We run crop-spraying crews for farm co-operatives, and we pay for our own repairs. We want a six-rotor spraying drone with a lift-out tank, which two people can carry to the field edge on a pickup.

1. Carry 20 L of liquid. Spray at least 4 L/min over a swath of at least 6 m from 2 m height.
2. Hover for 8 minutes with a full tank and keep a fifth of the charge.
3. Use our existing packs: 51.8 V, 22 Ah, 7.2 kg, 229 x 114 mm and 271 mm high. Their shoulders stand out 7 mm on each side, 216 mm above the base. They plug in downward at the rear edge, and their own side latches catch under a ledge.
4. Take off at no more than 60 kg.
5. Keep the turning propellers within a 3.2 m circle, the size of our landing mats.
6. Fold by hand, without tools, to 1.35 x 0.7 x 1.0 m. Propeller blades and spray nozzles may overhang the rack and don't count.
7. The tank comes out without tools. Its filler opening is at least 75 mm clear.
8. Hold height over the crop, warn of obstacles ahead and give the pilot a view forward.
9. Withstand pesticide, fertiliser, sun and hosing down, to IP65.
10. A crew replaces a broken arm or leg in the field within 30 minutes, with hand tools.
11. We need 2,000 a year, at no more than EUR 5,000 each without the battery.

The maker should be an established equipment firm with its own machining, plastics, metal casting, sheet and tube work, finishing and electronics assembly. It should have regular suppliers for composites, rubber, forgings, extrusions, motors and sensors.

## Design

**What each rotor must lift**

1. *Thrust.* I estimate 30 kg dry, so 50 kg with 20 L. A hover then takes 50 x 9.81 / 6 = 82 N a rotor. I size for 216 N at 4,400 rpm: six give 1,296 N, 2.2 times the weight even at the 60 kg limit. Until a spin test clears the blades for that speed, the controllers stop at 3,800 rpm. This leaves 216 x (3,800 / 4,400)² = 161 N a rotor, still 1.6 times that weight.

2. *Drive.* Full thrust takes 8 N m, and a loaded hover, which I size at 86 N, takes 3.2 N m. The direct-drive outrunner is rated at 4.5 N m and peaks at 10, so it needs no reducer. Hover draws 125 A in all, or 21 A for each 80 A controller. The pack lasts 0.8 x 22 / 125 h = 8.4 minutes.

**Six discs in the air, a narrow parcel on the truck**

3. *Span.* Propellers of 864 mm on a 2,029 mm diagonal sweep 2.89 m. The closest rotors are 965 mm apart, which leaves 101 mm between tips. Filling the 3.2 m circle would allow 1.0 m propellers and a more economical hover. But each side arm would grow by about 86 mm, and the folded length from 1.19 to about 1.36 m, over the limit.

4. *Folding.* The four side arms fold along the body. The rear pair stands 70 mm above the front pair, so that the two cross. Folding them down fails: a long arm reaches about 0.8 m from its hinge to its lens, more than the hinge's height. The shorter nose and tail arms do fold down. With the body's floor 548 mm up, their lenses would clear level ground by only 7 mm, too little at a field edge. So the legs hold the floor at 598 mm, which leaves 57 mm and still limits the length of these arms. The legs' splay makes the folded drone 2 x 50 x tan 15° = 27 mm wider.

5. *Lock.* Thrust bends a side arm's root with 216 N x 0.714 m = 154 N m. A latch pin alone would keep its running clearance, and the arm would rattle. So a threaded sleeve, M48 x 2, wedges a 1-in-6 split cone shut by hand. Root, knuckle and sleeve are the same on all six arms, rolled by 90° at nose and tail. The price aim decides this: one die for the roots and one for the knuckles serve all six arms. The knuckle's lug reaches an estimated 124 MPa at full thrust, or 134 with hardly any friction in the joint. A casting yields at 160, and 160 / 134 = 1.2 is too little for a part that carries an arm in flight. So the knuckle is forged in 6061-T6: a yield of 240 gives 1.8, at a higher price.

6. *Hinge friction.* Single disc springs give the side arms, which swing level, an estimated 3.5 N m. Nested threes give nose and tail an estimated 10.5 N m, against 9.9 N m from the arm's own weight.

7. *Tubes.* Carbon tube, 40 x 36 mm, carries 216 x 0.646 = 140 N m where it leaves its socket, at 65 MPa. Aluminium of the same size would weigh 463 g instead of 267 g a long arm. The tubes are bought plain and drilled at assembly.

**A body that is frame and dry box at once**

8. *Body.* Carbon plates on spacers need little tooling, but each electronics bay would then need its own sealed box. At 2,000 a year one PA6-GF30 moulding suits the price better. It forms two dry rooms, both wells and the arm seats. A bonded and screwed belly cover closes its open channel to box sections.

9. *Arm seats.* Four M5 screws hold each root to an aluminium nut plate inside. Spigots on the root pass the wall and seat on the plate, so screw preload doesn't squeeze the nylon.

10. *Balance.* The full tank's load acts about 50 mm ahead of the centre, and the battery 127 mm behind it: 1,000 against 914 kg mm. As the tank empties, the rotors trim out the rest.

11. *Sealing.* Canopies squeeze 4 mm sponge to 2.8 mm. They are ASA, which stands sunlight and lets radio through. Lead holes of 25 mm pass a 21 x 10 mm plug, and split grommets close them afterwards.

**Liquid from tank to crop**

12. *Tank.* HDPE resists the chemicals. The upper part is blown with neck and handle. The sump has a channel that would lock in the blow mould, so it is moulded separately and welded on. The neck is 86 mm clear.

13. *Nozzles.* A boom under the body would need its own folding and would crowd the legs. Instead, four drops hang from the side arms, each with two 110° nozzles. The outermost stand 1.72 m apart, and each fan spreads 2 x 2 m x tan 55° = 5.7 m. Eight nozzles of 0.59 L/min at 3 bar give 4.7 L/min, from a pump of the 8 L/min class.

**Blades that fold and still hold**

14. A 118 g blade with its centre 176 mm out pulls 0.118 x 0.176 x 461² = 4.4 kN at 4,400 rpm. Nylon alone would creep at the pivot, so each blade is moulded round a 4 mm aluminium tang. The tang bears on a 12 mm steel bush with 4,400 / (12 x 4) = 92 MPa, against a yield of 240. The nylon round the tang is weaker: it peaks at an estimated 63 MPa. Its creep and fatigue life isn't shown, so warm, damp blades need long spin runs before release.

**Legs made to be replaced**

15. Aluminium tubes, 20 x 1.5 mm, are bolted into nylon tees. The landing gear comes off the body with eight M5 screws, and four M4 bolts then free a leg. A welded frame would be scrapped whole.

**Making**

- Injection moulding: body, belly cover, canopies, blades, tees, leg mounts, clips, nozzle clamps and carriers, lens, sump and cap. Deep walls have 0.6° of draft.
- Die casting in A380: roots, pod bases, motor mounts and bells. Bores, cones, threads, seats, the root's fork and the bell's vents are machined.
- Forging in 6061-T6, by a regular supplier: knuckles, which are then turned and milled all over.
- Cold heading: hinge pins and rotor shafts, then tapping and grinding.
- Laser: deck, socket plate, brackets and top bars. Brackets are folded; top bars are milled afterwards.
- Sawn and drilled tube: legs, skids, crossbars and nozzle stems.
- Other work: the tank is blow-moulded, lock sleeves are turned, propeller hubs milled, and nut plates and blade tangs stamped.
- Bought: motors, controllers, pump, nozzles, radars, camera, avionics, bearings and carbon tube.

**Assembly and service**

1. Melt the inserts into the body, lay the leads between the rooms in its channel, then bond on the cover.
2. Screw on legs, skids and arm roots, then the distribution boards.
3. Build each motor on its mount and screw it to its pod. Bond, ream and pin the tube in its knuckle; rivet and clamp the pod.
4. Hang the arms on their pins, pass the plugs in and close the grommets.
5. Fit deck and socket plate, then canopies, pump, radars, nozzle drops and hoses. Hoses run outside and pass under the hinge pins, so folding doesn't stretch them.
6. Check motor order before the propellers go on. Tank and battery drop in last.

To change an arm, lift out the battery, take off the canopy and lift the plate under it, unplug the arm's leads and any hose, unscrew the lock sleeve and draw the hinge pin.

**Check against the brief**

Nose and tail arms each need a catch, which the model that follows doesn't have. This holds up its release.

- 20 L: an estimated 23 L to the brim; to be tested.
- 4 L/min: 4.7 L/min by nozzle rating; to be tested with hose losses.
- 6 m swath: about 7 m expected; to be tested in the downwash.
- 8 minutes: 8.4 worked out at 86 N a rotor, but only about 8.1 at 54 kg, which takes 88 N; to be tested. If it falls short, the dry mass must come down.
- Packs: the 229 x 114 mm case fits, with 0.5 mm of play on each side. Plug and latches aren't shown to fit: the brief places them only roughly, and the model assumes the rest. They must be measured on a pack before release.
- 60 kg: met, at 50 kg. If the pieces add up to 34 kg dry, it is still 54 kg.
- Two people to carry it: 15 kg each at 30 kg dry, or 17 at 34; the grip on the folded drone is to be tried.
- 3.2 m circle: met, 2.89 m.
- Folded size: met, 1.19 x 0.63 x 0.93 m without blades and nozzles, against 1.35 x 0.7 x 1.0.
- Folding by hand: missed. Nose and tail hinges have little friction to spare, and wear will reduce it. An arm could then drop on a hand once its sleeve is off, so each of the two needs a catch that holds it up until a hand frees it. Still to be worked out are a place clear of the sleeve's path, a hold on root and knuckle that doesn't weaken the lug, and the release. The lenses' 57 mm above the ground are to be tried at a rough field edge.
- Tank without tools: met; hose and probe are uncoupled first. Opening: met, 86 mm against 75.
- Height, obstacles and view: two radars and a camera are fitted; to be tested.
- IP65 and chemicals: to be tested.
- 30-minute repair: to be tested.
- 2,000 a year: not shown; machine hours for 12,000 of each arm part and 24,000 blades must be worked out.
- EUR 5,000: not costed, which must be done before release. Shared arm parts and the one-piece body serve it; forging the knuckles adds to the cost.

Weak spots that stay open:

- Blade flutter may start near 4,600 rpm, little over the 4,400 that I size for, and sooner in warm, damp nylon. A spin test of such blades must settle it before the first flight. Until it clears more, the controllers stop at 3,800 rpm.
- The stress in the knuckle's lug is only estimated, and that in the cast root isn't worked out. Root, knuckle and drilled tube need a proof load and a fatigue test before the first flight.
- The nylon body twists at an estimated 10 Hz. The flight controller is tuned for it on a tether, with the tank full and empty, before the first free flight.

design.py (build123d, millimetres) builds the pieces and their assembly, and ends with product, the parts list, where each made piece names the folder of its shop programs. Its other words: bodies: what moves as one, the first standing still; joins: how the copies of a body hold; joints: a tree, each at 0 in the pose drawn; stops: copies that meet at the end of a range; followers: pushed along until they touch; cables: drawn only; order: each copy with the way it comes from, and how far; show: about six seconds of the product at work; limbs: a latch, tab or flap that bends as part of its piece; carries: the load of its use; yearly: how many are made in a year; spec: the ratings, loads, sizes and flows of such a product; drives: what moves each axis; tools: tool points with their payload; balances: it walks, flies, swims or balances; tolerances: datums, sizes and fits that matter, by piece. Part 1 of 5:

FILE: design.py
"""Six-rotor crop sprayer with a 20 litre drop-in tank and cross-folding arms. The nose points to -y."""

import functools
import math
from itertools import combinations

from build123d import *


X, Y, Z = (1, 0, 0), (0, 1, 0), (0, 0, 1)
DRAFT = 0.6  # deep moulded walls
CAST_DRAFT = 1.5  # die castings and shallow mouldings
LEAD_IN = 0.5  # chamfer at the mouth of a bore

# ---- Airframe. Heights are above the body's floor.
BELLY = 598  # the body's floor above the ground; folded down, the nose and tail arms end 57 above it
FRONT_FACE, FRONT_SWEEP = (208, -268, 52), 19  # where a front arm leaves its root
REAR_FACE, REAR_SWEEP = (236, 198, 122), 24.5
END_FACE, END_HEIGHT = 372, 88  # nose and tail arm
LONG_ARM, SHORT_ARM = 714, 517  # root face to rotor axis
TUBE_D, TUBE_WALL = 40, 2

# ---- Body
WALL, PAD_WALL, WELL_WALL = 3.2, 3.8, 2.7
WAIST, CHEEK = 162, 176  # half widths at the floor
DECK, FRONT_RIM, REAR_RIM = 70, 102, 160
RIM_KINK, RIM_SLOPE = -250, 24  # ahead of the kink the rim climbs to the nose
NOSE_PLAN = [(0, -397), (113, -363), (151, -286), (168, RIM_KINK), (177.1, -214), (177.1, -160), (163.1, -131)]
NOSE_FLOOR = [(0, -322), (116, -305), (152, -282), (CHEEK, -214), (CHEEK, -160.5), (WAIST, -131)]
BEAK = [(0, -395, 165), (62, -376, 157), (0, -392, 122), (55, -374, 108), (51, -336, 50), (0, -346, 50), (66, -325, 157), (53, -325, 50)]  # the hood over the nose arm
TAIL_FRONT = 64.5
TAIL_PLAN = [(163.7, TAIL_FRONT), (163.7, 190), (112, 345), (0, 382)]
TAIL_FLOOR = [(WAIST, TAIL_FRONT), (WAIST, 176), (98, 300), (0, 322)]
SHOULDER_PLAN = [(163.7, 108), (211, 139), (178, 212), (150, 231)]
TANK_ARC = [(0, -206), (100, -190), (170, -127.5)]  # the front canopy's back wall
WELL_HALF, WELL_R, TANK_WELL, BATTERY_WELL = 125, 20, (-137, 64.2), (67, 187.7)
BATTERY_PLAY, GUIDE_FOOT, GUIDE_T = 0.5, 36, 3.5  # ledges and guide ribs locate the battery
GUIDE_X, GUIDE_Y = (-80, 80), (82, 172)
UNDER_DECK = [(173, -207), (173, -161), (159.3, -132), (159.3, 102)]  # ribbed channel for the trunk leads
RIB, RIB_DRAFT = 2, 0.5
# Webs lead each arm's bending from its seat to the rails, and meet the walls square: their corners, with their heights
NOSE_WEBS = [((40, -321, 120), (145.6, -219, 72), (145.6, -208, 72)), ((151.5, -282, 90), (98.8, -263.7, 90))]
TAIL_WEBS = [((180, 210, 148), (124.6, 186, 148)), ((163, 121, 138), (124.6, 121, 138)), ((40, 322, 120), (116, 200, 104), (116, 188, 104)), ((135, 296.5, 110), (78, 261, 110))]
# Hollow posts stand in walls and webs. The avionics deck and the socket's plate are screwed on them, and brace their free edges
DECK_POSTS, PLATE_POSTS, POST_D, POST_CORES = [(48, -313.3), (119, -270.7), (70, -212.5)], [(44, 194), (78, 261)], 10, (4.6, 43, 8.6, 80)
POST_RELIEF = 1  # two posts run squarely into the battery's well, whose wall is thinned behind them
# A cover is bonded and screwed under the channel: it closes both rails and the cross beam to boxes, and is their tension flange
COVER_T, COVER_TONGUE, COVER_BOND, COVER_ENDS, COVER_NOTCH = 3, (2, 3), 0.2, (-262, 176), (-108, 38, -215)
BODY_GATE, GATE_RELIEF = (WELL_HALF + WELL_WALL / 2, -30), 10  # the body is gated midway between nose and tail, and the cover's edge is notched round the scar
COVER_SCREWS, COVER_DRAINS = [(s * 145.6, y) for y in (-42, 22) for s in (1, -1)] + [(-50, -190)], [(s * 135, y) for y in (-195, 90) for s in (1, -1)]
WEB_T, RAIL_WEB = 2.2, (-212, 60)  # under the deck a web runs on through the leg's posts, past the kink in the waist's wall
LEAD_HOLE, FLOOR_HOLE, GROMMET_GRIP, MEMBRANE = 25, 20, 3.3, 2  # an XT90 plug, 21 x 10, passes the larger hole
GROMMETS = [(s * x, y, DECK) for x, y in ((128, -191), (143.7, 85.5)) for s in (1, -1)] + [(-92, -228, WALL)]
BREATHERS = [(-51, -265, WALL), (-15, 227, WALL)]  # one in the floor of each dry room
# Where each lead pierces its grommet, and its diameter
ARM_LEADS, AERIAL_LEAD, TRUNK_LEADS, BUS_LEAD = [(3.2, -1.6, 5), (-3.2, -1.6, 5), (0, 4.2, 3)], (0, -5.9, 2), [(0, -5, 8.5), (0, 5, 8.5)], (0, 0, 4)
COAX_LEAD, BUNG_LEADS = (0, 5.5, 3), [(7, -7, 5), (-7, -7, 5), (0, -7, 3)]
FLOOR_LEADS = [(0, 0, 5), (0, -5.4, 3), (-5.1, -1.7, 3), (-3.2, 4.4, 3), (3.2, 4.4, 3), (5.1, -1.7, 3)]
BOARD_PLAN, BOARD_R, BOARD_T, BOARD_Z = [(65, -38), (65, 22), (51, 38)], 4, 1.6, 15  # its cut corners lie between the webs
BOARD_Y, BOARD_HOLES = (-264, 250), [(s * x, y) for x, y in ((57, -30), (47, 30)) for s in (-1, 1)]
BOARD_PLUGS, BOARD_STUDS, BOARD_OUTLETS = [(-44, 0), (0, 26), (44, 0)], [(-18, -16), (18, -16)], [(-30, 28), (30, 28)]
STUD_PINS, STUD_PITCH, STUD_HOLE = 6, 2.54, 1.475  # a press-fit power element stands on 6 x 6 pins
SHELF, SHELF_T, PLATE_T = 126, 3, 2  # height and thickness of deck and socket plate; the radars' bracket
SHELF_TOP = SHELF + SHELF_T
PILLAR, PILLAR_AT = 60, (57, 220)  # two pillars on the socket's plate hold the rear canopy down behind the battery
PUMP_Y, PUMP_Z, PUMP_FOOT, PUMP_PORT_X, PUMP_FEET = -222, -33, -COVER_T - 3, 54, [(x, y) for x in (-46, 4) for y in (-32, 32)]
CHIN_SCREWS = [(-30, -273), (30, -273)]
VENT_X = (68, 78, 88, 98)
RIDGE = [(0, -361, 148), (4, -352, 140), (0, -313, 6), (0.6, -313.5, 8), (4, -300, 2), (0, -336, 66), (4.4, -326, 70)]

# ---- Canopies
CANOPY_WALL, CANOPY_EDGE = 2.2, 3
GASKET_T, GASKET_GAP, GASKET_W = 4, 2.8, 4  # closed-cell EPDM sponge, stuck on the rim and squeezed by 30 %
FRONT_CROWN = [(0, -230, 236), (97, -207, 217), (0, -200, 236), (97, -180, 217)]
REAR_CROWN = [(138, TAIL_FRONT, 184), (142, 200, 194), (100, 315, 184), (0, 350, 184), (0, 215, 199), (0, TAIL_FRONT, 190)]
WING_PLAN, WING_CROWN = [(163.7, 108), (249, 160), (221, 224), (150, 231)], [(150, 140, 181), (238, 166, 179), (216, 214, 179), (140, 218, 183)]
FRONT_SCREWS, REAR_SCREWS = [(74, -360, 154), (155, -163, 105)], [(70, 346, 163)]
WING_SPACER = 5  # under the wings' screws
SEALING_WASHERS = {3: (7, 3.2, 0.5), 4: (9, 4.3, 0.8), 5: (10, 5.3, 1)}  # nylon, on each screw that pierces a dry room
SOCKET_Y, SOCKET_L, SOCKET_W, SOCKET_TOP = 210, 60, 26, 202
SOCKET_GAP, SOCKET_FOAM, SHUT_OFF = 2.9, (5, 10), 3  # the canopy squeezes the foam by a third
SOCKET_BLADES, SOCKET_SKIRT = [(-18, 2), (-10, 2), (0, 4), (10, 2), (18, 2)], 2.7  # two blades a pole and a rib between: place and thickness
SOCKET_BLADE_L, SOCKET_BLADE_H, SOCKET_LEAD, MAIN_LEAD = 18, 10, (16, 170), (0, 0, 11.5)  # its leads leave by its back
GATE_TAB = (8, 2.2)  # width and reach behind the front canopy; it keeps the gate's scar off the gasket

# ---- Fold joint. X runs along the arm from the root's face, and the arm folds toward +Y.
ROOT_L, ROOT_BACK, ROOT_SIDE, ROOT_HALF, ROOT_WALL = 48, 31, 39, 37, 3
ROOT_SCREWS, ROOT_SEAT = [(y, z) for y in (-17, 17) for z in (-28.5, 28.5)], -42
# Round each screw a spigot passes the wall and seats on the nut plate: it locates the root, and takes shear and preload. Epoxy beds the plate on the drafted wall
SPIGOT_HOLE, SPIGOT_D, SPIGOT_L = 11.2, 11, 4.2
HINGE_X, HINGE_Y, PIN_D, PIN_BARREL, PIN_SEAT = -10, 30, 8, 12, 34.5
LUG_HALF, LUG_R, FORK_HALF, FORK_DEPTH = 18, 11, 18.5, 24
LUG_FOOT, LUG_FLANKS, LUG_BLEND = [(-5, 4), (1, 3.5)], (0, 215), 1.6  # the lug is blended into the whole end of the half cone; its flanks leave the eye at these angles
LUG_COVE = 4  # its front, which carries the arm's bending, has a wider blend than its sides, which pass the fork's mouth
LUG_CORE_FLOOR, LUG_CORE_TOP, LUG_CORE_HALF, LUG_CORE_R = -4.5, 23, 10.5, 6  # it is hollowed from behind, between two solid flanges that take the pin's load
CABLE_BORE, CABLE_TAPER = 36.6, 5  # the leads' bore narrows toward the hinge, and so deepens those flanges
LUG_PAD, SEAT_STOCK = 0.4, 0.4  # the lug's two pads and the springs' seat are milled and left bare, so that the stack keeps its length within 0.15
# Three packs of disc springs, pressed in by 0.75 of their 1.05, draw the pin's barrel on the lug, and the lug on a friction washer
# Single discs give a side arm 950 N and 3.5 N m. Nose and tail arms fold downward with 9.9 N m: packs of three give them 2,900 N and 10.5 N m; 6.3 would stop their fall.
DISC_D, DISC_BORE, DISC_T, DISC_FITTED, DISC_PACKS, END_PACK = 16, 8.2, 0.9, 1, 3, 3  # DIN 2093 A 16, 1.25 high when free
CONE_D, CONE_END_D, CONE_L = 51.2, 48.6, 16  # the split cone, 1 in 6, that the sleeve wedges shut; the root's half and the sleeve are turned, and held to 0.05 either way on the diameter with taper gauges
CONE_RELIEF = 0.6  # the knuckle's own half stands back, so that the sleeve bears on the root's half
CONE_FROM = 0.6  # it ends short of the root's face, so that the lug's blends clear the fork's mouth
SPLIT_GAP = 0.3  # between the cone's halves, so that the sleeve draws the knuckle's shoulder hard on to the root
LOCK_THREAD, LOCK_PITCH, THREAD_FROM, THREAD_TO, LOCK_TURNS = 48, 2, 22, 52, 9  # M48 x 2
THREAD_UNDER, THREAD_OVER = 0.16, 0.08  # the knuckle's thread is cut to 6e and the sleeve's to 6H, which leaves 0.19 of play after anodising
KNUCKLE_L, KNUCKLE_END_D, TUBE_START, TUBE_PIN_X, TUBE_BOND = 68, 45.2, 19, 57, 0.2
SLEEVE_D, SLEEVE_L, SLEEVE_TAPER = 55, 66, (14, 2.5)
FLUTES, FLUTE_D, FLUTE_DEPTH, FLUTE_END = 16, 10, 0.8, 17
LOCK_RING, LOCK_RING_Z, LOCK_GROOVE = (45, 2), 58, (48.4, 2.6)  # an O-ring drags on the knuckle's neck and shuts the greased thread
MAST_X, MAST_Y, MAST_SEAT, MAST_THREAD = -31, 29, 36.2, 5
NUT_PLATE, NUT_PLATE_R, NUT_PLATE_BORE = (56, 72, 6), 6, 32
CLIP_REACH, CLIP_RISE, CLIP_W, CLIP_WALL, CLIP_CATCH, CLIP_FOOT, CLIP_SCREW = 65, 40, 16, 4, 3, 4, 13
CLIP_Y = (-185, 88)

# ---- Pod. The origin is where the rotor axis meets the tube's.
TRAY_X, TRAY_HALF, TRAY_R, TRAY_Z, TRAY_WALL = (-80, 46), 36, 9, (14, 38), 2.2
BARREL_D, BARREL_X, BARREL_NOSE, TUBE_STOP, CHAMBER_D, POD_BORE = 47, (-40, 54), 44, 26, 37, 40.1
PINCH_X, PINCH_Z, PINCH_HALF, PINCH_LUG, SLIT = (-20, 6), -31, 7.5, (-30, 22), 2.4
WINDOW_X, BARREL_RIBS = (-22, 16), (-30, 26)
# A bung shuts the tube's outer end round the leads, and the pod's stop squeezes its flange. Water that runs down the arm leaves ahead of it, by a hole over the clamp's slit
BUNG_D, BUNG_L, BUNG_FLANGE, BUNG_GAP, TUBE_WEEP = 36.6, 10, (39.6, 3), 2.4, 3
POD_WEEP = (42, 2)  # under the lamp's chamber, for what condenses there
TUBE_END = TUBE_STOP - BUNG_GAP
RIVET_X, RIVET_SEAT, RIVET_HOLE = (-10, 4), 24, 4.1  # two rivets a side clock the pod on its tube
LID_GASKET_T, LID_GAP, LID_WINDOW = 1.5, 1, (-76, 33, -22.5, 22.5, 3)  # closed-cell EPDM sponge
FOOT_D, FOOT_PLAY, FOOT_Z = 8, 0.3, 35.8  # the lid's four feet locate it in the tray, and set the gasket's squeeze
PHASE_D, PHASE_HOLES, CONTROLLER_END = 4.4, [(39.5, y) for y in (-8, 0, 8)], 8  # the leads' plugs lie in the bay beyond the controller
LENS_RING, LENS_RING_SEAT = (36.5, 1.5), (39.1, 2.3)
LENS_LEAD_IN = (1, 20)  # length and angle of the seat's mouth, to ISO 3601-2
MOUNT_SCREWS = [(x, y) for x in (-30, 30) for y in (-29.5, 29.5)]
MOUNT_T, MOUNT_D, MOUNT_RIM, HUMP_X, HUMP_TOP = 3, 98, 44.5, -55, 56
BEARING_BORE, BEARING_D, BEARING_W, BEARING_Z = 12, 28, 8, (44, 62)  # 6001-2RS
SHAFT_D, BEARING_SEAT = BEARING_BORE - 0.005, BEARING_D + 0.02  # the middles of h5 and G7
# The upper bearing is bonded under the lip and takes the thrust; the lower one slides, and a wave washer preloads both with 40 N
WAVE_D, WAVE_BORE, WAVE_T, WAVE_FITTED = 27.6, 23, 0.3, 1.4  # 3.4 high when free
TOWER_D, TOWER_TOP, TOWER_LIP, GROOVE_D, GROOVE_W, INTERNAL_CIRCLIP_T = 35, 72, 24, 29.4, 1.3, 1.2  # DIN 472 groove and ring
STATOR_D, STATOR_BORE, STATOR_Z = 96, 64, (48, 64)
BELL_D, RING_BORE, RING_Z, BELL_TOP = 105, 101, (46, 66), 80
STATOR_SEAT, RING_SEAT = STATOR_BORE - 0.04, RING_BORE - 0.04  # room for the glue
BELL_VENT_Z, BELL_VENT_R, BELL_VENT_ARC, BELL_VENT_CUTTER = (68.5, 71.5), 47, 30, 25  # the fan ribs draw air up through the stator, and blow it out here
SHAFT_HEAD_D, SHAFT_HEAD_T = 18, 2.5
HUB_CIRCLE, HUB_D, HUB_T, HUB_W, HUB_RIB = 31, 42, 6, 28, (15.5, 5)
HUB_SINK = (8, 2.5)  # the screws' heads are sunk, so that a folding blade passes over them
BAR_T, BAR_RIDGE, BAR_CROWN, BAR_HOLE, BAR_SPOT = 4, 1.5, 18, 6.2, (12, 1)
BAR_WAIST = (30, 14, 4)  # length, width and corner; it lets the hub's screws pass
HUB_PILOT = (SHAFT_HEAD_D + 0.04, SHAFT_HEAD_T + 0.5)
PIVOT_R, BUSH_D, BUSH_L, SHIM_T, EYE_OUTSIDE = 38, 12, 11, 0.5, 38
EYE_PLAY, DRAG_RING, DRAG_GROOVE = 0.2, (16, 2.5), (3, 1.8)  # an O-ring in the hub rubs on each blade's eye with 0.6 N m
# The nylon is moulded over an aluminium tang, which bears on the bush: it loops round the tang's rim, and is keyed through a countersunk hole
TANG_T, TANG_R, TANG_L, TANG_TIP, TANG_BORE = 4, 14, 43, 6, BUSH_D + 0.1
TANG_KEY, KEY_DIMPLE = (17, 9, 12), (3.2, 2.4)  # place, hole and countersink; the dimples that core it: their width, and their floors' distance from the middle
# At 4,400 rpm a blade pulls 4.4 kN; the tang's eye bears 14. With no bond at all the neck's nylon takes 22 MPa, with peaks of 52 at the tang's tip and 63 at the key's edge; a hover takes 0.4 of that.
TANG_SEAT, TANG_NOTCH = 15, (5.6, 3.2)  # the mould's shoulders round the bore; place and size of the notch that clocks the tang on its pin, on the bore's unloaded side
PROP_D = 864
# Blade sections: distance from the pivot, chord ahead of and behind the axis, thickness, pitch angle
BLADE_ROWS = [(3, 18.3, 18.3, 9.6, 0), (22, 17, 17.5, 9.1, 0), (46, 17, 30, 6.6, 4), (66, 19, 38, 6.2, 15), (90, 22, 49, 6.1, 19), (125, 23, 52, 6, 15.5),
              (200, 20, 41, 5.8, 10.5), (290, 15, 29, 4.5, 7.7), (365, 9, 20, 2.7, 6.3), (PROP_D / 2 - PIVOT_R, 0, 15, 1.6, 5.9)]
BLADE_BLEND = [(70, 2), (110, 4)]  # where the oval root has become an aerofoil, and where that has its full camber
BLADE_TRAIL = 0.8  # trailing edge
LENS_D, LENS_L, LENS_SCREW_Z = 46, 18, -33

# ---- Nozzle drop. The origin lies on the tube's axis, and +Y points away from the fold.
DROP_INBOARD, DROP_SIDE, DROP_CLAMP_L, DROP_CLAMP_D = 108, 44, 44, 47
STEM_D, STEM_WALL, STEM_TOP, STEM_END, STEM_SCREW_Z = 16, 1.5, 9, -171, -142
DROP_PINCH_X, DROP_PINCH_Z = 12, -30
CARRIER_TOP, ARCH_TOP, ARCH_DEPTH, ARCH_W, EYE_TOP, EYE_D, NOZZLE_X, CARRIER_WALL = -134, -168, 17, 15, -204, 23, 98, 2.4
TEE_Y, TEE_Z = 21, -172
INLET_L, PORT_SEAL, PORT_FLOOR = 11, (8.5, 5, 2), -12.6  # the inlet's end presses a washer in the nozzle's port
NOZZLE_FLATS, NOZZLE_PLAY = 14, 0.2  # two flats key each nozzle in its cup
FAN_OFFSET = 10  # the fans lie along the arm, across the line of flight; the bayonet turns them so far that neighbours don't meet
HOSE_CLIP_X, HOSE_DROP, HOSE_D, HOSE_CLIP_STRETCH = 290, 32, 8, 1.4

# ---- Landing gear. Heights are above the ground.
GEAR_D, GEAR_WALL, GEAR_FIT, SOCKET_D = 20, 1.5, 20.2, 26.5
TRACK, LEG_Y, SPLAY, CROSSBAR_Z = 590.8, 135, 15, 243
SKID_L, FOAM_D, FOAM_BORE, FOAM_L = 830, 42, 19, 205
TEE_HALF, TEE_BRANCH, TEE_STOP, TEE_SCREW, TEE_BOSS = 22, 44, 14.5, 31, 14.5
FLANGE_T, FLANGE_SCREW, MOUNT_L, MOUNT_STOP, MOUNT_BOLTS = 4, 26, 58, 12, (28, 46)
RADAR_SCREW_X, RADAR_SHELF, RADAR_SLEEVE = 25, -26, 8

# ---- Tank. Heights are above the body's floor.
TANK_WALL, TANK_EDGE = 3, 10
TANK_BACK, TANK_PLAY, TANK_GUIDE = 58, 2.5, (133, 90, 140)  # two ribs near its corners keep the back wall, which bulges when full, off the bulkhead
TANK_FACETS = [((0, 0, DECK), (1, 0, DECK), (0, 1, DECK)), ((0, -203, 0), (98, -187, 0), (0, -203, 1)), ((98, -187, 0), (163, -129, 0), (98, -187, 1)),
               ((163, 0, 0), (163, 1, 0), (163, 0, 1)), ((163, 44, 0), (149, TANK_BACK, 0), (163, 44, 1)), ((0, TANK_BACK, 0), (1, TANK_BACK, 0), (0, TANK_BACK, 1)),
               ((163, -129, 122), (163, 30, 160), (94, -80, 270)), ((0, -203, 252), (98, -187, 235), (0, -85, 279)), ((0, -85, 279), (0, 61, 258), (94, -80, 270))]
THROAT_PLAN, THROAT_R, THROAT_FLARE = [(99, -132), (120, -99), (120, 27), (99, TANK_BACK - 0.5)], 24, 2.5
THROAT_Y = (THROAT_PLAN[0][1], THROAT_PLAN[-1][1])
NECK_FOOT, NECK_TILT, NECK_D, NECK_H, NECK_PITCH, NECK_RIB = (0, -140, 267), 18, 92, 44, 6, 2
SEAM_Z = 2  # a welded seam inside the well frees the sump's channel from the blow mould
WELD_FLANGE, FLANGE_EDGE = 6, 2  # the tank's flange turns in and the sump's out; they meet on the hot plate 6 wide, and the bead fills the groove outside
SUMP_Z, SUMP_EDGE, CHANNEL = -235, 12, (50, 24, 30, -40)
OUTLETS, SPOUT_L = [(80, -62, 20), (-80, -86, 12)], 8  # place and thread
OUTLET_SEAL_T, OUTLET_SEAL_GAP = 2, 1.6
CAP_D, CAP_H, CAP_WALL, CAP_BUTTON = 120, 30, 2.4, (24, 4)
CAP_SEAL, CAP_GASKET_T = 2.8, 4  # closed-cell EPDM sponge
UMBRELLA_D, UMBRELLA_STEM, AIR_HOLES, AIR_HOLE_D, AIR_HOLE_R = 17, 4, 6, 2.5, 5.2  # under the button a valve lets air in, and no liquid out
CAP_BORE, CAP_SKIRT, CAP_LAND, CAP_RELIEF, CAP_TIP, CAP_FLANK = NECK_D + 0.6, 24, 1.8, 8.5, 1.6, 20
NECK_THREAD_Z = 17
CAP_THREAD_Z = 0.3 - CAP_SEAL - NECK_THREAD_Z
BATTERY_HALF, BATTERY_Y, BATTERY_Z = 114.5, (70, 184), (-56, 215)
LEDGE_T, LATCH_Z, LATCH_W, LATCH_T, LATCH_CATCH, LATCH_TRAVEL = 4, (138, 206), 22, 4, 2.5, 3.5  # the battery's latches catch under the ledges
LATCH_TONGUE, LATCH_PLAY = (2, 4), 0.2  # thickness and length
CAMERA_Y, CAMERA_Z, CAMERA_HALF, CAMERA_T = -342, 16, 48, 3


# ---------------------------------------------------------------- tools of the trade
def lean(length, degrees=DRAFT):
    return abs(length) * math.tan(math.radians(degrees))


def on_circle(r, degrees):
    return r * math.cos(math.radians(degrees)), r * math.sin(math.radians(degrees))


def rod(a, b, d, d_end=None):
    """A cylinder or cone from a to b."""
    way = Vector(b) - Vector(a)
    plane = Plane(Vector(a), z_dir=way)
    return Solid.make_cylinder(d / 2, way.length, plane) if d_end in (None, d) else Solid.make_cone(d / 2, d_end / 2, way.length, plane)


def peg(a, b, d, degrees=DRAFT):
    """A drafted boss or core pin, d across at a."""
    return rod(a, b, d, d - 2 * lean((Vector(b) - Vector(a)).length, degrees))


def brick(x0, x1, y0, y1, z0, z1):
    return Solid.make_box(abs(x1 - x0), abs(y1 - y0), abs(z1 - z0), Plane((min(x0, x1), min(y0, y1), min(z0, z1))))


def outline(points, radius=0):
    """A flat sketch through the points, facing +Z, with rounded corners."""
    turn = sum(a[0] * b[1] - a[1] * b[0] for a, b in zip(points, points[1:] + points[:1]))
    face = Face(Wire.make_polygon(points if turn > 0 else points[::-1]))
    return face.fillet_2d(radius, face.vertices()) if radius else face


def oblong(x0, x1, y0, y1, radius=0):
    return outline([(x0, y0), (x1, y0), (x1, y1), (x0, y1)], radius)


def both(half):
    """The right half of a plan, completed by its mirror image."""
    return half + [(-p[0], *p[1:]) for p in half[::-1] if p[0]]


def prism(sketch, start, end, draft=0, plane=Plane.XY):
    """The sketch extruded from one level of the plane to another; draft narrows it on the way, or widens it if negative."""
    if draft < 0:
        sketch = Face(sketch.outer_wire().offset_2d(lean(end - start, -draft), kind=Kind.INTERSECTION))
        start, end, draft = end, start, -draft
    face, way = plane.offset(start).location * sketch, plane.z_dir * (end - start)
    if not draft:
        return Solid.extrude(face, way)
    return Solid.extrude_taper(face if face.normal_at().dot(way) > 0 else -face, way, draft)


def socket_core(floor, mouth, d):
    """The core of a moulded socket: d across at its floor, drafted, with a lead-in at its mouth."""
    run = Vector(mouth) - Vector(floor)
    r = d / 2 + lean(run.length - LEAD_IN)
    return aim(floor, run) * spun([(0, 0), (d / 2, 0), (r, run.length - LEAD_IN), (r + LEAD_IN, run.length), (0, run.length)])


def barrelled(sketch, half, draft, plane=Plane.XY):
    """The sketch drafted both ways from the parting plane."""
    return prism(sketch, 0, half, draft, plane).fuse(prism(sketch, 0, -half, draft, plane)).clean()


def spun(profile, axis=Axis.Z):
    """A solid of revolution from (radius, length) pairs."""
    points = [(r, 0, h) if axis == Axis.Z else (h, r, 0) for r, h in profile]
    return Solid.revolve(Face(Wire.make_polygon(points)), 360, axis)


def facets_through(triples, inside):
    """Outward normal and distance of each plane, and of its mirror image."""
    found = {}
    for a, b, c in ([Vector(s * p[0], p[1], p[2]) for p in t] for t in triples for s in (1, -1)):
        n = (b - a).cross(c - a).normalized()
        n = n if n.dot(a - Vector(inside)) > 0 else -n
        found[tuple(round(v, 3) + 0.0 for v in n)] = (n, n.dot(a))
    return list(found.values())


def hull(half):
    """The facets of the convex body round the points and their mirror images."""
    points, found = both(half), {}
    for a, b, c in combinations(points, 3):
        u, v = [q - p for p, q in zip(a, b)], [q - p for p, q in zip(a, c)]
        n = (u[1] * v[2] - u[2] * v[1], u[2] * v[0] - u[0] * v[2], u[0] * v[1] - u[1] * v[0])
        if (size := math.hypot(*n)) > 1:
            heights = [sum(k * (q - p) for k, p, q in zip(n, a, point)) / size for point in points]
            if max(heights) < 1e-4 or min(heights) > -1e-4:
                n = Vector(n) / (size if max(heights) < 1e-4 else -size)
                found[tuple(round(k, 3) + 0.0 for k in n)] = (n, n.dot(Vector(a)))
    return list(found.values())


def faceted(facets, inset=0, radius=0, z=(-300, 400)):
    """The solid inside the facets, set in by a wall's thickness, with rounded edges."""
    solid = brick(-400, 400, -500, 500, *z)
    for n, distance in facets:
        solid = solid.split(Plane(n * (distance - inset - radius), z_dir=n), Keep.BOTTOM)
    return solid.offset_3d(None, radius) if radius else solid


# ---------------------------------------------------------------- where things are
def spot(place, *point):
    return (place * Pos(*point)).position


def way(place, *direction):
    return spot(place, *direction) - place.position


def aim(point, direction):
    """A place whose +Z points along the direction."""
    return Plane(Vector(point), z_dir=Vector(direction)).location


def sided(face, side):
    return Pos(side * face[0], face[1], face[2])


HULL = Pos(0, 0, BELLY)
ARMS = ["nose", "front left", "rear left", "tail", "rear right", "front right"]
SIDE_ARMS, END_ARMS = [1, 2, 4, 5], [0, 3]
ARM_FACES = [Pos(0, -END_FACE, END_HEIGHT) * Rot(0, 0, -90), sided(FRONT_FACE, 1) * Rot(0, 0, -FRONT_SWEEP), sided(REAR_FACE, 1) * Rot(0, 0, REAR_SWEEP),
             Pos(0, END_FACE, END_HEIGHT) * Rot(0, 0, 90), sided(REAR_FACE, -1) * Rot(0, 0, 180 - REAR_SWEEP), sided(FRONT_FACE, -1) * Rot(0, 0, 180 + FRONT_SWEEP)]
ARM_ROLLS = [-90, 0, 180, -90, 0, 180]  # nose and tail fold down, the front arms aft, the rear arms forward
ARM_LENGTHS = [LONG_ARM if k in SIDE_ARMS else SHORT_ARM for k in range(6)]
ARM_AT = [HULL * face for face in ARM_FACES]
HINGE_AT = [arm * Rot(roll, 0, 0) for arm, roll in zip(ARM_AT, ARM_ROLLS)]
POD_AT = [arm * Pos(length, 0, 0) for arm, length in zip(ARM_AT, ARM_LENGTHS)]
HUB_AT = [pod * Pos(0, 0, BELL_TOP) * Rot(0, 0, 90) for pod in POD_AT]
PIVOT_AT = [hub * Rot(0, 0, turn) * Pos(PIVOT_R, 0, HUB_T) for hub in HUB_AT for turn in (0, 180)]
DROP_AT = [POD_AT[k] * Pos(-DROP_INBOARD, 0, 0) * Rot(0, 0, 180 - ARM_ROLLS[k]) for k in SIDE_ARMS]
STEM_AT = [drop * Pos(0, DROP_SIDE, 0) for drop in DROP_AT]
NOZZLE_AT = [stem * Rot(0, 0, turn) * Pos(NOZZLE_X, 0, EYE_TOP) for stem in STEM_AT for turn in (0, 180)]
NECK = Pos(*NECK_FOOT) * Rot(NECK_TILT, 0, 0)
CAP_AT = HULL * NECK * Pos(0, 0, NECK_H + CAP_SEAL)
SEAM = Plane((0, THROAT_Y[0], SEAM_Z), x_dir=(1, 0, 0), z_dir=way(NECK, 0, 0, 1))
BOARD_AT = [HULL * Pos(0, y, BOARD_Z) * Rot(0, 0, 180 * (y < 0)) for y in BOARD_Y]
LEG_RISE = BELLY - COVER_T - FOAM_D / 2
LEG_TOP_X, LEG_SPAN = TRACK / 2 - lean(LEG_RISE, SPLAY), LEG_RISE / math.cos(math.radians(SPLAY))
CROSSBAR_UP = (CROSSBAR_Z - FOAM_D / 2) / math.cos(math.radians(SPLAY))
CROSSBAR_HALF = TRACK / 2 - lean(CROSSBAR_Z - FOAM_D / 2, SPLAY)
CORNERS = [Pos(0, y, 0) * Rot(0, 0, turn) for y in (-LEG_Y, LEG_Y) for turn in (0, 180)]
LEG_AT = [corner * Pos(TRACK / 2, 0, FOAM_D / 2) * Rot(0, -SPLAY, 0) for corner in CORNERS]
MOUNT_AT = [corner * Pos(LEG_TOP_X, 0, BELLY - COVER_T) for corner in CORNERS]
SKID_TEE_AT = [leg * Rot(0, -90, 0) for leg in LEG_AT]
BAR_TEE_AT = [corner * Pos(CROSSBAR_HALF, 0, CROSSBAR_Z) * Rot(0, 0, 180) * Rot(90, 0, 0) for corner in CORNERS]
FLANGE_HOLES = [(4, -FLANGE_SCREW), (4, FLANGE_SCREW)]
RADAR_AT = Pos(0, -LEG_Y - GEAR_D / 2, CROSSBAR_Z)


def rim_height(y):
    return FRONT_RIM + lean(min(y - RIM_KINK, 0), RIM_SLOPE)


def clip_place(side, upper):
    """The upper clips take the rear arms and the lower ones the front arms; each lies on a drafted wall."""
    z = REAR_FACE[2] - CLIP_RISE if upper else FRONT_FACE[2] + CLIP_RISE
    z += lean(CLIP_REACH)
    x = (CHEEK if upper else WAIST) + lean(z)
    return Pos(side * x, CLIP_Y[not upper], z) * Rot(0, 0, 90 - 90 * side) * Rot(0, DRAFT, 0) * Rot(0 if upper else 180, 0, 0)


CLIPS = [clip_place(1, False), clip_place(1, True), clip_place(-1, True), clip_place(-1, False)]  # in the order of SIDE_ARMS


def fold_angle(k):
    """A side arm folds until its tube lies in its clip."""
    seat = (HINGE_AT[k].inverse() * HULL * CLIPS[SIDE_ARMS.index(k)] * Pos(CLIP_REACH, 0, CLIP_RISE)).position
    x, y = seat.X - HINGE_X, seat.Y - HINGE_Y
    return math.degrees(math.atan2(y, x) + math.asin(HINGE_Y / math.hypot(x, y)))


def mast_place(k):
    """The tapped seat on top of a side arm's root."""
    return ARM_FACES[k] * Pos(MAST_X, -MAST_Y if ARM_ROLLS[k] else MAST_Y, MAST_SEAT)


def root_extent(k):
    """The root's reach to the right, to the left, down and up, seen along its arm."""
    return {0: (-ROOT_BACK, ROOT_SIDE, -ROOT_HALF, ROOT_HALF), 180: (-ROOT_SIDE, ROOT_BACK, -ROOT_HALF, ROOT_HALF), -90: (-ROOT_HALF, ROOT_HALF, -ROOT_SIDE, ROOT_BACK)}[ARM_ROLLS[k]]


# ---------------------------------------------------------------- body and canopies
def tub(points):
    """The floor and the leaning sides of a hull, open at the top."""
    return [(n, d) for n, d in hull(points) if n.Z < -0.005]


NOSE_RIM = [(x, y, rim_height(y)) for x, y in NOSE_PLAN]
TAIL_RIM = [(x, y, REAR_RIM) for x, y in TAIL_PLAN]


@functools.cache
def body_lobes():
    """Nose tub, tail tub, the shoulders for the rear arms, and the beak: facets, and the y between which each lies."""
    shoulder_foot = [(207.7, 144.5, 82), (178.7, 208.6, 82), (150, 128, 4), (146, 180, 4)]
    return [(tub(NOSE_RIM + [(*p, 0) for p in NOSE_FLOOR]), (-500, -135)), (tub(TAIL_RIM + [(*p, 0) for p in TAIL_FLOOR]), (-135, 500)),
            (tub([(*p, REAR_RIM) for p in SHOULDER_PLAN] + shoulder_foot), (100, 500)), (tub(BEAK), (-500, -328))]


def lobe(k, inset=0):
    facets, (y0, y1) = body_lobes()[k]
    ends = [(Vector(0, 1, 0), (y1 if k else NOSE_FLOOR[-1][1]) + inset), (Vector(0, -1, 0), -y0 + inset)]
    return faceted(facets + ends, inset, z=(-10, 190))


def above_rim(lift=0):
    """All that lies over the rims and the deck."""
    side = [(-460, rim_height(-460)), (RIM_KINK, FRONT_RIM), (-120, FRONT_RIM), (-119, DECK), (TAIL_FRONT, DECK), (TAIL_FRONT + 1, REAR_RIM), (460, REAR_RIM), (460, 300), (-460, 300)]
    return prism(outline([(y, z + lift) for y, z in side]), -300, 300, plane=Plane.YZ)


def tank_relief(grow=0, draft=-DRAFT, z=(DECK, 260)):
    """The room that the tank's head takes behind the front canopy."""
    plan = outline(both(TANK_ARC + [(230, -74), (230, 0)]))
    return prism(Face(plan.outer_wire().offset_2d(grow, kind=Kind.INTERSECTION)) if grow else plan, *z, draft)


def well_plan(y, grow=0):
    """The tank's well has wide front corners, where the rails twist the cross beam."""
    plan = oblong(-WELL_HALF - grow, WELL_HALF + grow, y[0] - grow, y[1] + grow)
    plan = plan.fillet_2d(2 + grow, plan.vertices().sort_by(Axis.Y)[2:])
    return plan.fillet_2d((WELL_R if y[0] < 0 else 2) + grow, plan.vertices().sort_by(Axis.Y)[:2])


def well(y, grow=0, top=REAR_RIM + 40, draft=DRAFT):
    return prism(well_plan(y, grow), -1, top, draft)


def niche(k, reach=40):
    """The flat seat of an arm's root; all but the rear ones are open downward. Those of the side arms flare, for slides that draw along X."""
    right, left, low, high = root_extent(k)
    return ARM_FACES[k] * prism(oblong(right - 1, left + 1, low - 200 * (k in (0, 1, 3, 5)) - 2, high + 1.5), -ROOT_L, reach, -27 if k in SIDE_ARMS else -CAST_DRAFT, Plane.YZ)


def pad_stock(k, spare=0):
    """The wall behind a root's seat."""
    right, left, _, high = root_extent(k)
    return ARM_FACES[k] * prism(oblong(-ROOT_L - PAD_WALL + spare + lean(high + 5), 40, right - 4.5 + spare, left + 4.5 - spare), high + 5 - spare, -200, -DRAFT)


PAD_HOLES = [(0, 0, LEAD_HOLE)] + [(y, z, SPIGOT_HOLE) for y, z in ROOT_SCREWS]


def pad_holes(k):
    """Cable and screw holes behind a root: drilled at the side arms, and cored at nose and tail."""
    ends = [((-ROOT_L + 1, y, z), (-ROOT_L - PAD_WALL - 1.5, y, z), d) for y, z, d in PAD_HOLES]
    return [ARM_FACES[k] * Rot(ARM_ROLLS[k], 0, 0) * (rod(a, b, d) if k in SIDE_ARMS else peg(a, b, d + 0.1)) for a, b, d in ends]


@functools.cache
def body_rooms(wall=WALL):
    """The two dry rooms under the canopies."""
    spare = WALL - wall
    ledge = prism(oblong(-200, 200, UNDER_DECK[0][1] - wall, UNDER_DECK[-1][1] + wall), 0, DECK - spare, DRAFT)
    front = lobe(0, wall).fuse(lobe(3, wall)).cut(ledge, tank_relief(wall, DRAFT, (DECK - 5, 260)), *(pad_stock(k, spare) for k in (0, 1, 5)))
    bulkhead = prism(oblong(-200, 200, -200, TAIL_FRONT + wall + 1.4), DECK - 5, 200, DRAFT)
    rear = lobe(1, wall).fuse(lobe(2, wall)).cut(ledge, bulkhead, well(BATTERY_WELL, wall), *(pad_stock(k, spare) for k in (2, 3, 4)))
    return [max(room.clean().solids(), key=lambda s: s.volume) for room in (front, rear)]


def leg_inserts():
    return [tuple(spot(mount, x, y, 0))[:2] for mount in MOUNT_AT for x, y in FLANGE_HOLES]


def belly_inserts():
    return [(PUMP_PORT_X - x, PUMP_Y + y) for x, y in PUMP_FEET] + CHIN_SCREWS + COVER_SCREWS


def channel_posts():
    """Inserts that lie under the deck, with their threads."""
    return [(x, y, 5) for x, y in leg_inserts() if y < 0] + [(x, y, 4) for x, y in belly_inserts() if y > PUMP_Y]


def insert_holes():
    """The holes that open in the belly."""
    holes = [rod((x, y, 0), (x, y, 9.5), 5) for x, y in belly_inserts()] + [rod((x, y, 0), (x, y, 13), 6) for x, y in leg_inserts()]
    holes += [peg((x, y, -1), (x, y, POST_CORES[3]), POST_CORES[2]) for x, y in shelf_posts()]
    return holes + [peg((x, y, 9), (x, y, DECK - 20), d + 0.9) for x, y, d in channel_posts()]


def post_tops():
    return [peg((x, y, DECK), (x, y, DECK - 17), d + 1.6, 1) for x, y, d in channel_posts()]


def board_posts():
    return [tuple(spot(board, x, y, 0))[:2] for board in BOARD_AT for x, y in BOARD_HOLES]


def shelf_posts(half=DECK_POSTS + PLATE_POSTS):
    return [(s * x, y) for x, y in half for s in (1, -1)]


def canopy_screws(half=FRONT_SCREWS + REAR_SCREWS):
    return [(s * x, y, z) for x, y, z in half for s in (1, -1)]


def room_webs():
    """Each web's top slopes from the height of its first corner to that of its second."""
    for corners in ([Vector(s * x, y, z) for x, y, z in corners] for corners in NOSE_WEBS + TAIL_WEBS for s in (1, -1)):
        a, b, *_ = corners
        runs = [(q - p).cross(Vector(Z)).normalized() for p, q in zip(corners, corners[1:])]
        mitres = [(u + v) * WEB_T / 2 / (1 + u.dot(v)) for u, v in zip(runs[:1] + runs, runs + runs[-1:])]
        edge = [p + m for p, m in zip(corners, mitres)] + [p - m for p, m in zip(corners, mitres)][::-1]
        wall = prism(outline([(p.X, p.Y) for p in edge]), a.Z, 1, -RIB_DRAFT)
        yield wall.split(Plane(a, z_dir=runs[0].cross(b - a)), Keep.BOTTOM) if b.Z < a.Z else wall


def battery_guides():
    """Ribs under the battery's ledges, and on the other two walls of its well."""
    half, (front, back), t = BATTERY_HALF + BATTERY_PLAY, BATTERY_Y, GUIDE_T / 2
    plans = [oblong(s * half, s * (WELL_HALF + 1.8), y - t, y + t) for s in (1, -1) for y in GUIDE_Y]
    plans += [oblong(x - t, x + t, *span) for x in GUIDE_X for span in ((BATTERY_WELL[0] - 0.2, front - BATTERY_PLAY), (back + BATTERY_PLAY, BATTERY_WELL[1] + 0.2))]
    return [prism(plan, REAR_RIM - LEDGE_T, GUIDE_FOOT, RIB_DRAFT) for plan in plans]


def tank_guides():
    """Ribs on the bulkhead, with a long lead-in."""
    (x, knee, top), face = TANK_GUIDE, TANK_BACK + TANK_PLAY
    ramp = Plane((0, face, knee), z_dir=(0, knee - top, TAIL_FRONT + 1.5 - face))
    return [prism(oblong(s * x - GUIDE_T / 2, s * x + GUIDE_T / 2, face, TAIL_FRONT + 3), DECK - 1, top, RIB_DRAFT).split(ramp, Keep.BOTTOM) for s in (1, -1)]


def body_moulding():
    with BuildPart() as body:
        add([lobe(k) for k in range(4)])
        add([above_rim(), tank_relief(), *(niche(k) for k in range(6))], mode=Mode.SUBTRACT)
        # louvres on the chin, and the ridges down its corners
        for x in [s * x for x in VENT_X for s in (1, -1)]:
            foot = NOSE_FLOOR[0][1] + abs(x) * (NOSE_FLOOR[1][1] - NOSE_FLOOR[0][1]) / NOSE_FLOOR[1][0]
            add(prism(oblong(x - 2, x + 2, foot - 29, foot - 2), 74, 26, DRAFT).split(Plane((0, foot - 11, 26), z_dir=(0, 1, 0.8)), Keep.TOP))
        add([Pos(s * NOSE_PLAN[1][0], 0, 0) * faceted(hull(RIDGE)) for s in (1, -1)])
        add(body_rooms(), mode=Mode.SUBTRACT)
        # ribbed channel under the deck
        channel = prism(outline(both(UNDER_DECK)), -1, DECK - WALL, DRAFT).cut(well((TANK_WELL[0], BATTERY_WELL[1]), WELL_WALL, DECK, -DRAFT))
        ribs = [prism(oblong(x - RIB / 2, x + RIB / 2, -212, -136), 24, DECK, -DRAFT) for x in (-100, -50, 0, 50, 100)]
        ribs += [prism(oblong(-170, 170, y - RIB / 2, y + RIB / 2), 52, DECK, -DRAFT) for y in (-60, -25, 45)]
        ribs += [prism(oblong(-100, 100, -175, -175 + RIB), 24, DECK, -DRAFT)]
        for x in (x for x, y, d in channel_posts() if d == 5 and y < -LEG_Y):  # the web through the leg's posts, tied to the waist's wall
            ties = [(x, math.copysign(WAIST, x), y - RIB / 2, y + RIB / 2) for y in (-124, -75, -8, 60)]
            ribs += [prism(oblong(x - RIB / 2, x + RIB / 2, *RAIL_WEB), 0, DECK, -DRAFT), *(prism(oblong(*tie), 4, DECK, -DRAFT) for tie in ties)]
        posts = [peg((x, y, 0), (x, y, DECK), 2 * d + 0.5, -DRAFT) for x, y, d in channel_posts()]
        add(channel.cut(*ribs, *posts), mode=Mode.SUBTRACT)
        # wells for tank and battery
        add([well(TANK_WELL, top=DECK + 5), well(BATTERY_WELL, top=REAR_RIM - LEDGE_T)], mode=Mode.SUBTRACT)
        half, (front, back) = BATTERY_HALF + BATTERY_PLAY, BATTERY_Y
        add(prism(oblong(-half, half, front - BATTERY_PLAY, back + BATTERY_PLAY, 3), REAR_RIM - LEDGE_T, REAR_RIM + 1, DRAFT), mode=Mode.SUBTRACT)
        add(battery_guides() + tank_guides())
        # floor ribs, webs and bosses
        inside = [prism(oblong(x - RIB / 2, x + RIB / 2, y - 75, y + 75), 10, 1, -CAST_DRAFT) for y in BOARD_Y for x in (-72, -30, 0, 30, 72)]
        inside += [prism(oblong(x - RIB / 2, x + RIB / 2, -339, -246), 10, 1, -CAST_DRAFT) for x in (-120, 120)]
        inside += [prism(oblong(-x, x, y - RIB / 2, y + RIB / 2), 10, 1, -CAST_DRAFT) for x, y in ((78, -284), (180, -246), (180, 210), (130, 250), (72, 292))]
        inside += room_webs()
        inside += [peg((x, y, BOARD_Z), (x, y, 1), 9.6, -CAST_DRAFT) for x, y in board_posts()]
        inside += [peg((x, y, SHELF), (x, y, 1), POST_D, -DRAFT) for x, y in shelf_posts()]
        inside += [prism(oblong(x - POST_D / 2 + 0.1, x + POST_D / 2 - 0.1, BATTERY_WELL[1], y), SHELF, 1, -DRAFT) for x, y in shelf_posts(PLATE_POSTS[:1])]
        inside += [peg((x, y, 12), (x, y, 1), 9.6, -CAST_DRAFT) for x, y in belly_inserts() if y < PUMP_Y]
        inside += [peg((x, y, 15), (x, y, 1), 11, -CAST_DRAFT) for x, y in leg_inserts() if y > 0]
        inside += [peg((x, y, z), (x, y, DECK - 2 if z < REAR_RIM - 40 else 20), 8.4, -DRAFT) for x, y, z in canopy_screws()]
        bedding = Compound(body_rooms(WALL / 2))
        add([solid for piece in inside if (part := piece & bedding) for solid in part.solids()])
        # holes for inserts, grommets and screws
        holes = [rod((x, y, BOARD_Z), (x, y, 4), 5) for x, y in board_posts()] + insert_holes() + post_tops()
        holes += [hole for x, y in shelf_posts() for hole in (rod((x, y, SHELF), (x, y, SHELF - 10), 5), peg((x, y, SHELF - 9), (x, y, SHELF - POST_CORES[1]), POST_CORES[0]))]
        holes += [prism(oblong(x - POST_D / 2 - 1, x + POST_D / 2 + 1, BATTERY_Y[1], BATTERY_WELL[1] + POST_RELIEF), -1, SHELF - 2, DRAFT) for x, _ in shelf_posts(PLATE_POSTS[:1])]
        holes += [rod((x, y, z + 1), (x, y, z - 8), 4) for x, y, z in canopy_screws()] + [peg((x, y, z - 7), (x, y, z - (28 if y < RIM_KINK else 33 if y < 0 else 36)), 3.8) for x, y, z in canopy_screws()]
        holes += [rod((x, y, z + 1), (x, y, z - WALL - 1), LEAD_HOLE if z == DECK else FLOOR_HOLE) for x, y, z in GROMMETS + BREATHERS]
        add(holes + pad_holes(0) + pad_holes(3), mode=Mode.SUBTRACT)
    return body.part


def make_body():
    with BuildPart() as body:
        add(body_moulding())
        add([clip * rod((1, y, 0), (-6, y, 0), 4.5) for clip in CLIPS for y in (-CLIP_SCREW, CLIP_SCREW)] + [hole for k in SIDE_ARMS for hole in pad_holes(k)], mode=Mode.SUBTRACT)
    return body.part

def cover_holes():
    return [(x, y, 5.5) for x, y in leg_inserts()] + [(x, y, 4.5) for x, y in belly_inserts() if (x, y) not in CHIN_SCREWS] + [(x, y, 4) for x, y in COVER_DRAINS]


def make_belly_cover():
    """A horseshoe round the wells. Its tongues lie along the channel's walls; pump and legs are screwed on through it."""
    (front, back), (left, right, notch), (width, height) = COVER_ENDS, COVER_NOTCH, COVER_TONGUE
    side, wells = [(WAIST - 4, front), *((x - 0.3, y) for x, y in NOSE_FLOOR[3:]), (WAIST - 0.3, back)], (TANK_WELL[0], back + 20)
    with BuildPart() as cover:
        add(prism(outline([(right, notch), (right, front), *both(side), (left, front), (left, notch)], 3), 0, -COVER_T, CAST_DRAFT))
        relief = oblong(WELL_HALF - 3, WELL_HALF + WELL_WALL, BODY_GATE[1] - GATE_RELIEF / 2, BODY_GATE[1] + GATE_RELIEF / 2)
        add([prism(plan, -COVER_T, 0, CAST_DRAFT) for plan in (well_plan(wells, 0.4), relief)], mode=Mode.SUBTRACT)
        channel, end = outline(both(UNDER_DECK)).outer_wire(), UNDER_DECK[-1][1] - 4
        band = Face(channel.offset_2d(-COVER_BOND, kind=Kind.INTERSECTION), [channel.offset_2d(-COVER_BOND - width, kind=Kind.INTERSECTION)])
        outer = [band & oblong(s * (LEG_TOP_X + 8), s * CHEEK, UNDER_DECK[0][1], end) for s in (1, -1)]
        inner = prism(well_plan(wells, WELL_WALL + COVER_BOND + width), 0, height, CAST_DRAFT).cut(prism(well_plan(wells, WELL_WALL + COVER_BOND), 0, height, -CAST_DRAFT))
        add([*(prism(tongue.face(), 0, height, CAST_DRAFT) for tongue in outer), inner.split(Plane.ZX.offset(end), Keep.BOTTOM)])
        add([peg((x, y, 0), (x, y, -COVER_T), d, -CAST_DRAFT) for x, y, d in cover_holes()], mode=Mode.SUBTRACT)
    return cover.part


def roof(points, inset, z):
    """The faceted top of a canopy, running on below its rim."""
    facets = [(n, d) for n, d in hull(points) if n.Z > 0.005]
    return faceted(facets, inset, 0 if inset else CANOPY_EDGE, z=(z, 300))


def lifted(points):
    return [(x, y, z + GASKET_GAP) for x, y, z in points]


def front_dome(inset=0):
    dome = roof(lifted(NOSE_RIM) + FRONT_CROWN, inset, FRONT_RIM - 12)
    return dome.cut(tank_relief(inset + 0.3, -DRAFT, (FRONT_RIM - 20, 260)))


@functools.cache
def rear_dome(inset=0):
    wing = lifted([(*p, REAR_RIM) for p in WING_PLAN]) + WING_CROWN
    dome = roof(lifted(TAIL_RIM) + REAR_CROWN, inset, REAR_RIM - 6).fuse(roof(wing, inset, REAR_RIM - 5))
    half, back = WELL_HALF - 1.5 + inset, BATTERY_WELL[1] - 1.5 + inset
    window = outline(both([(300, 0), (300, TAIL_FRONT + 1 + inset), (half, TAIL_FRONT + 1 + inset), (half, back)]))
    return dome.cut(prism(window, REAR_RIM - 12, 230, -CAST_DRAFT))


def wing_screws():
    return [tuple(spot(mast_place(k), 0, 0, WING_SPACER)) for k in (2, 4)]


def pillar_screws():
    return [(x, y, SHELF_TOP + PILLAR) for x, y in shelf_posts([PILLAR_AT])]


def rear_seats():
    """The rear canopy's screws, and their threads."""
    return [(canopy_screws(REAR_SCREWS), 3), (pillar_screws(), 4), (wing_screws(), MAST_THREAD)]


def cup_bore(size):
    return SEALING_WASHERS[size][0] + 0.8


def screw_cups(seats, size, within):
    """Sunk seats for screws: the cups inside a canopy, and the holes in them."""
    cups = [peg((x, y, z), (x, y, z + 45), cup_bore(size) + 2 * CANOPY_WALL, -CAST_DRAFT) for x, y, z in seats]
    holes = [hole for x, y, z in seats for hole in (peg((x, y, z + CANOPY_WALL), (x, y, z + 60), cup_bore(size), -CAST_DRAFT), rod((x, y, z - 1), (x, y, z + 3), size + 1))]
    return [cup & within for cup in cups], holes


def make_front_canopy():
    with BuildPart() as canopy:
        add(front_dome())
        add(front_dome(CANOPY_WALL), mode=Mode.SUBTRACT)
        add(above_rim(GASKET_GAP), mode=Mode.INTERSECT)
        rim, back = FRONT_RIM + GASKET_GAP, TANK_ARC[0][1]
        add(prism(oblong(-GATE_TAB[0] / 2, GATE_TAB[0] / 2, back - 1.2, back + GATE_TAB[1]), rim, rim + CANOPY_WALL, CAST_DRAFT))
        cups, holes = screw_cups(canopy_screws(FRONT_SCREWS), 3, front_dome(CANOPY_WALL / 2))
        add(cups)
        add(holes, mode=Mode.SUBTRACT)
    return canopy.part


def socket_plan(grow=0):
    return oblong(-SOCKET_L / 2 - grow, SOCKET_L / 2 + grow, -SOCKET_W / 2 - grow, SOCKET_W / 2 + grow, 4 + grow)


def socket_window():
    return Pos(0, SOCKET_Y) * prism(socket_plan(SOCKET_GAP), 188, 210, -SHUT_OFF)


def wing_walls():
    """Under each wing a wall comes down on the gasket, along the body's shoulder."""
    corners = [Vector(point) for point in SHOULDER_PLAN]
    walls = [prism(oblong(-4 * first, (b - a).length + 0.2, 0.9, 2.5), REAR_RIM, 200, -DRAFT, Plane(a, x_dir=b - a, z_dir=Z)) for a, b, first in zip(corners, corners[1:], (0, 1, 0))]
    return [solid for wall in walls for side in (wall, wall.mirror(Plane.YZ)) for solid in (side & rear_dome(CANOPY_WALL / 2)).solids()]


def make_rear_canopy():
    with BuildPart() as canopy:
        add(rear_dome())
        add(rear_dome(CANOPY_WALL), mode=Mode.SUBTRACT)
        add(wing_walls())
        add(brick(-300, 300, 0, 420, REAR_RIM + GASKET_GAP, 300), mode=Mode.INTERSECT)
        for seats, size in rear_seats():
            cups, holes = screw_cups(seats, size, rear_dome(CANOPY_WALL / 2))
            add(cups)
            add(holes, mode=Mode.SUBTRACT)
        add(socket_window(), mode=Mode.SUBTRACT)
    return canopy.part


def seal_band(plan):
    edge = outline(plan).outer_wire()
    return Face(edge.offset_2d(-0.2, kind=Kind.INTERSECTION), [edge.offset_2d(-0.2 - GASKET_W, kind=Kind.INTERSECTION)])


FRONT_SEAL = both(NOSE_PLAN[:-1] + [(164, -133.5), (100, -190.4), (0, -206.4)])
REAR_SEAL = both([(WELL_HALF - 1.7, BATTERY_WELL[1] - 1.7), (WELL_HALF - 1.7, TAIL_FRONT + 1), (TAIL_PLAN[0][0], TAIL_FRONT + 1), *SHOULDER_PLAN, *TAIL_PLAN[2:]])


def make_front_gasket():
    with BuildPart() as gasket:
        extrude(Pos(0, 0, FRONT_RIM - 5) * seal_band(FRONT_SEAL), amount=90, dir=(0, 0, 1))
        add(above_rim(), mode=Mode.INTERSECT)
        add(above_rim(GASKET_T), mode=Mode.SUBTRACT)
    return gasket.part


def make_rear_gasket():
    with BuildPart() as gasket:
        extrude(seal_band(REAR_SEAL), amount=GASKET_T, dir=(0, 0, 1))
    return gasket.part


# ---------------------------------------------------------------- tank
def throat_plan(inset):
    face = outline(both(THROAT_PLAN))
    face = Face(face.outer_wire().offset_2d(-inset, kind=Kind.INTERSECTION)) if inset else face
    return face.fillet_2d(THROAT_R - inset, face.vertices())


def throat(inset, z0, z1):
    """The part of the tank that passes the well."""
    return prism(throat_plan(inset + lean(DECK - z1) * (1 if z1 < DECK else -1)), z1, z0, DRAFT)


def helical_rib(radius, height, base, crest, z, turns):
    """A trapezoidal thread that starts on +X at height z."""
    root = radius - math.copysign(0.6, height)
    section = Face(Wire.make_polygon([(root, 0, -base / 2), (radius, 0, -base / 2), (radius + height, 0, -crest / 2), (radius + height, 0, crest / 2), (radius, 0, base / 2), (root, 0, base / 2)]))
    coil = Solid.sweep(section, Wire([Edge.make_helix(NECK_PITCH, NECK_PITCH * turns, radius)]), is_frenet=True)
    return Pos(0, 0, z) * coil


def on_seam(shapes, lift=0):
    return [shape for shape in shapes if all(abs(SEAM.to_local_coords(Vector(v)).Z - lift) < 0.01 for v in shape.vertices())]


def seam_opening(inset, depth):
    """The throat's section on the weld seam, drawn out square to the seam."""
    return Solid.extrude(on_seam(throat(inset, -10, DECK + 10).split(SEAM, Keep.TOP).faces())[0], SEAM.z_dir * depth)


def tank_skin(inset=0, neck=NECK_H):
    """The tank's outside, or with an inset the room in it."""
    facets = facets_through(TANK_FACETS, (0, -50, 150))
    with BuildPart() as skin:
        add(faceted(facets, inset, TANK_EDGE - inset))
        foot = throat(inset, -10, DECK + 20).split(SEAM.offset(inset), Keep.TOP)
        add(foot if inset else foot.fillet(TANK_WALL, on_seam(foot.faces())[0].edges()))
        flare = prism(throat_plan(inset * math.sqrt(2) - THROAT_FLARE - 8), DECK + 8, DECK - 3, 45)
        add(flare.split(Plane.ZX.offset(THROAT_Y[1] - 0.2 - inset), Keep.BOTTOM))
        r, cone = NECK_D / 2 - inset, 9 - inset * math.tan(math.radians(22.5))
        walls = faceted([facet for facet in facets if facet[0].Z < 0.5], inset + 0.2, TANK_EDGE - inset, z=(DECK, 400))
        add([NECK * rod((0, 0, -5), (0, 0, neck), 2 * r), walls & NECK * spun([(0, -30), (r + cone + 30, -30), (r, cone), (0, cone)])])
        # handle on a flared foot
        add(faceted(hull([(11, -44, 324), (11, 53, 317), (13, 56, 240), (13, -82, 250)]), inset, 7 - inset))
        add(walls & faceted(hull([(6, -60, 290.8), (6, 48, 274.8), (36, -90, 262), (36, 78, 241), (36, -90, 230), (36, 78, 230)]), inset))
        grip = outline([(-36 - inset, 281 - inset), (34 + inset, 273 - inset), (32 + inset, 300 + inset), (-28 - inset, 305 + inset)], 8 + inset)
        add(prism(grip, -40, 40, plane=Plane.YZ), mode=Mode.SUBTRACT)
        # sunk panels on the flanks
        panels = [[(102, -115, 219), (133, -82, 166), (138, 80, 194), (76, 80, 317), (70, -40, 300)], [(157, -100, 86), (157, -100, 106), (157, 8, 130), (157, 8, 86)]]
        for floor, normal in zip(panels, (Vector(0.887, -0.107, 0.449), Vector(1, 0, 0))):
            plane = Plane(Vector(floor[0]) - normal * inset, z_dir=normal)
            sketch = outline([tuple(plane.to_local_coords(Vector(p)))[:2] for p in floor])
            sketch = Face(sketch.outer_wire().offset_2d(inset * math.tan(math.radians(20)), kind=Kind.INTERSECTION)) if inset else sketch
            dent = prism(sketch, 0, 14, -50, plane)
            add([dent, dent.mirror(Plane.YZ)], mode=Mode.SUBTRACT)
    return skin.part


def neck_thread():
    return NECK * helical_rib(NECK_D / 2, NECK_RIB, 2.4, 1, NECK_H - NECK_THREAD_Z, 2)


def make_tank():
    with BuildPart() as tank:
        add(tank_skin())
        add(neck_thread())
        add([tank_skin(TANK_WALL, NECK_H + 5), seam_opening(WELD_FLANGE + TANK_WALL, TANK_WALL + 1)], mode=Mode.SUBTRACT)
        chamfer(on_seam(tank.faces(), TANK_WALL)[0].inner_wires()[0].edges(), FLANGE_EDGE)
    return tank.part
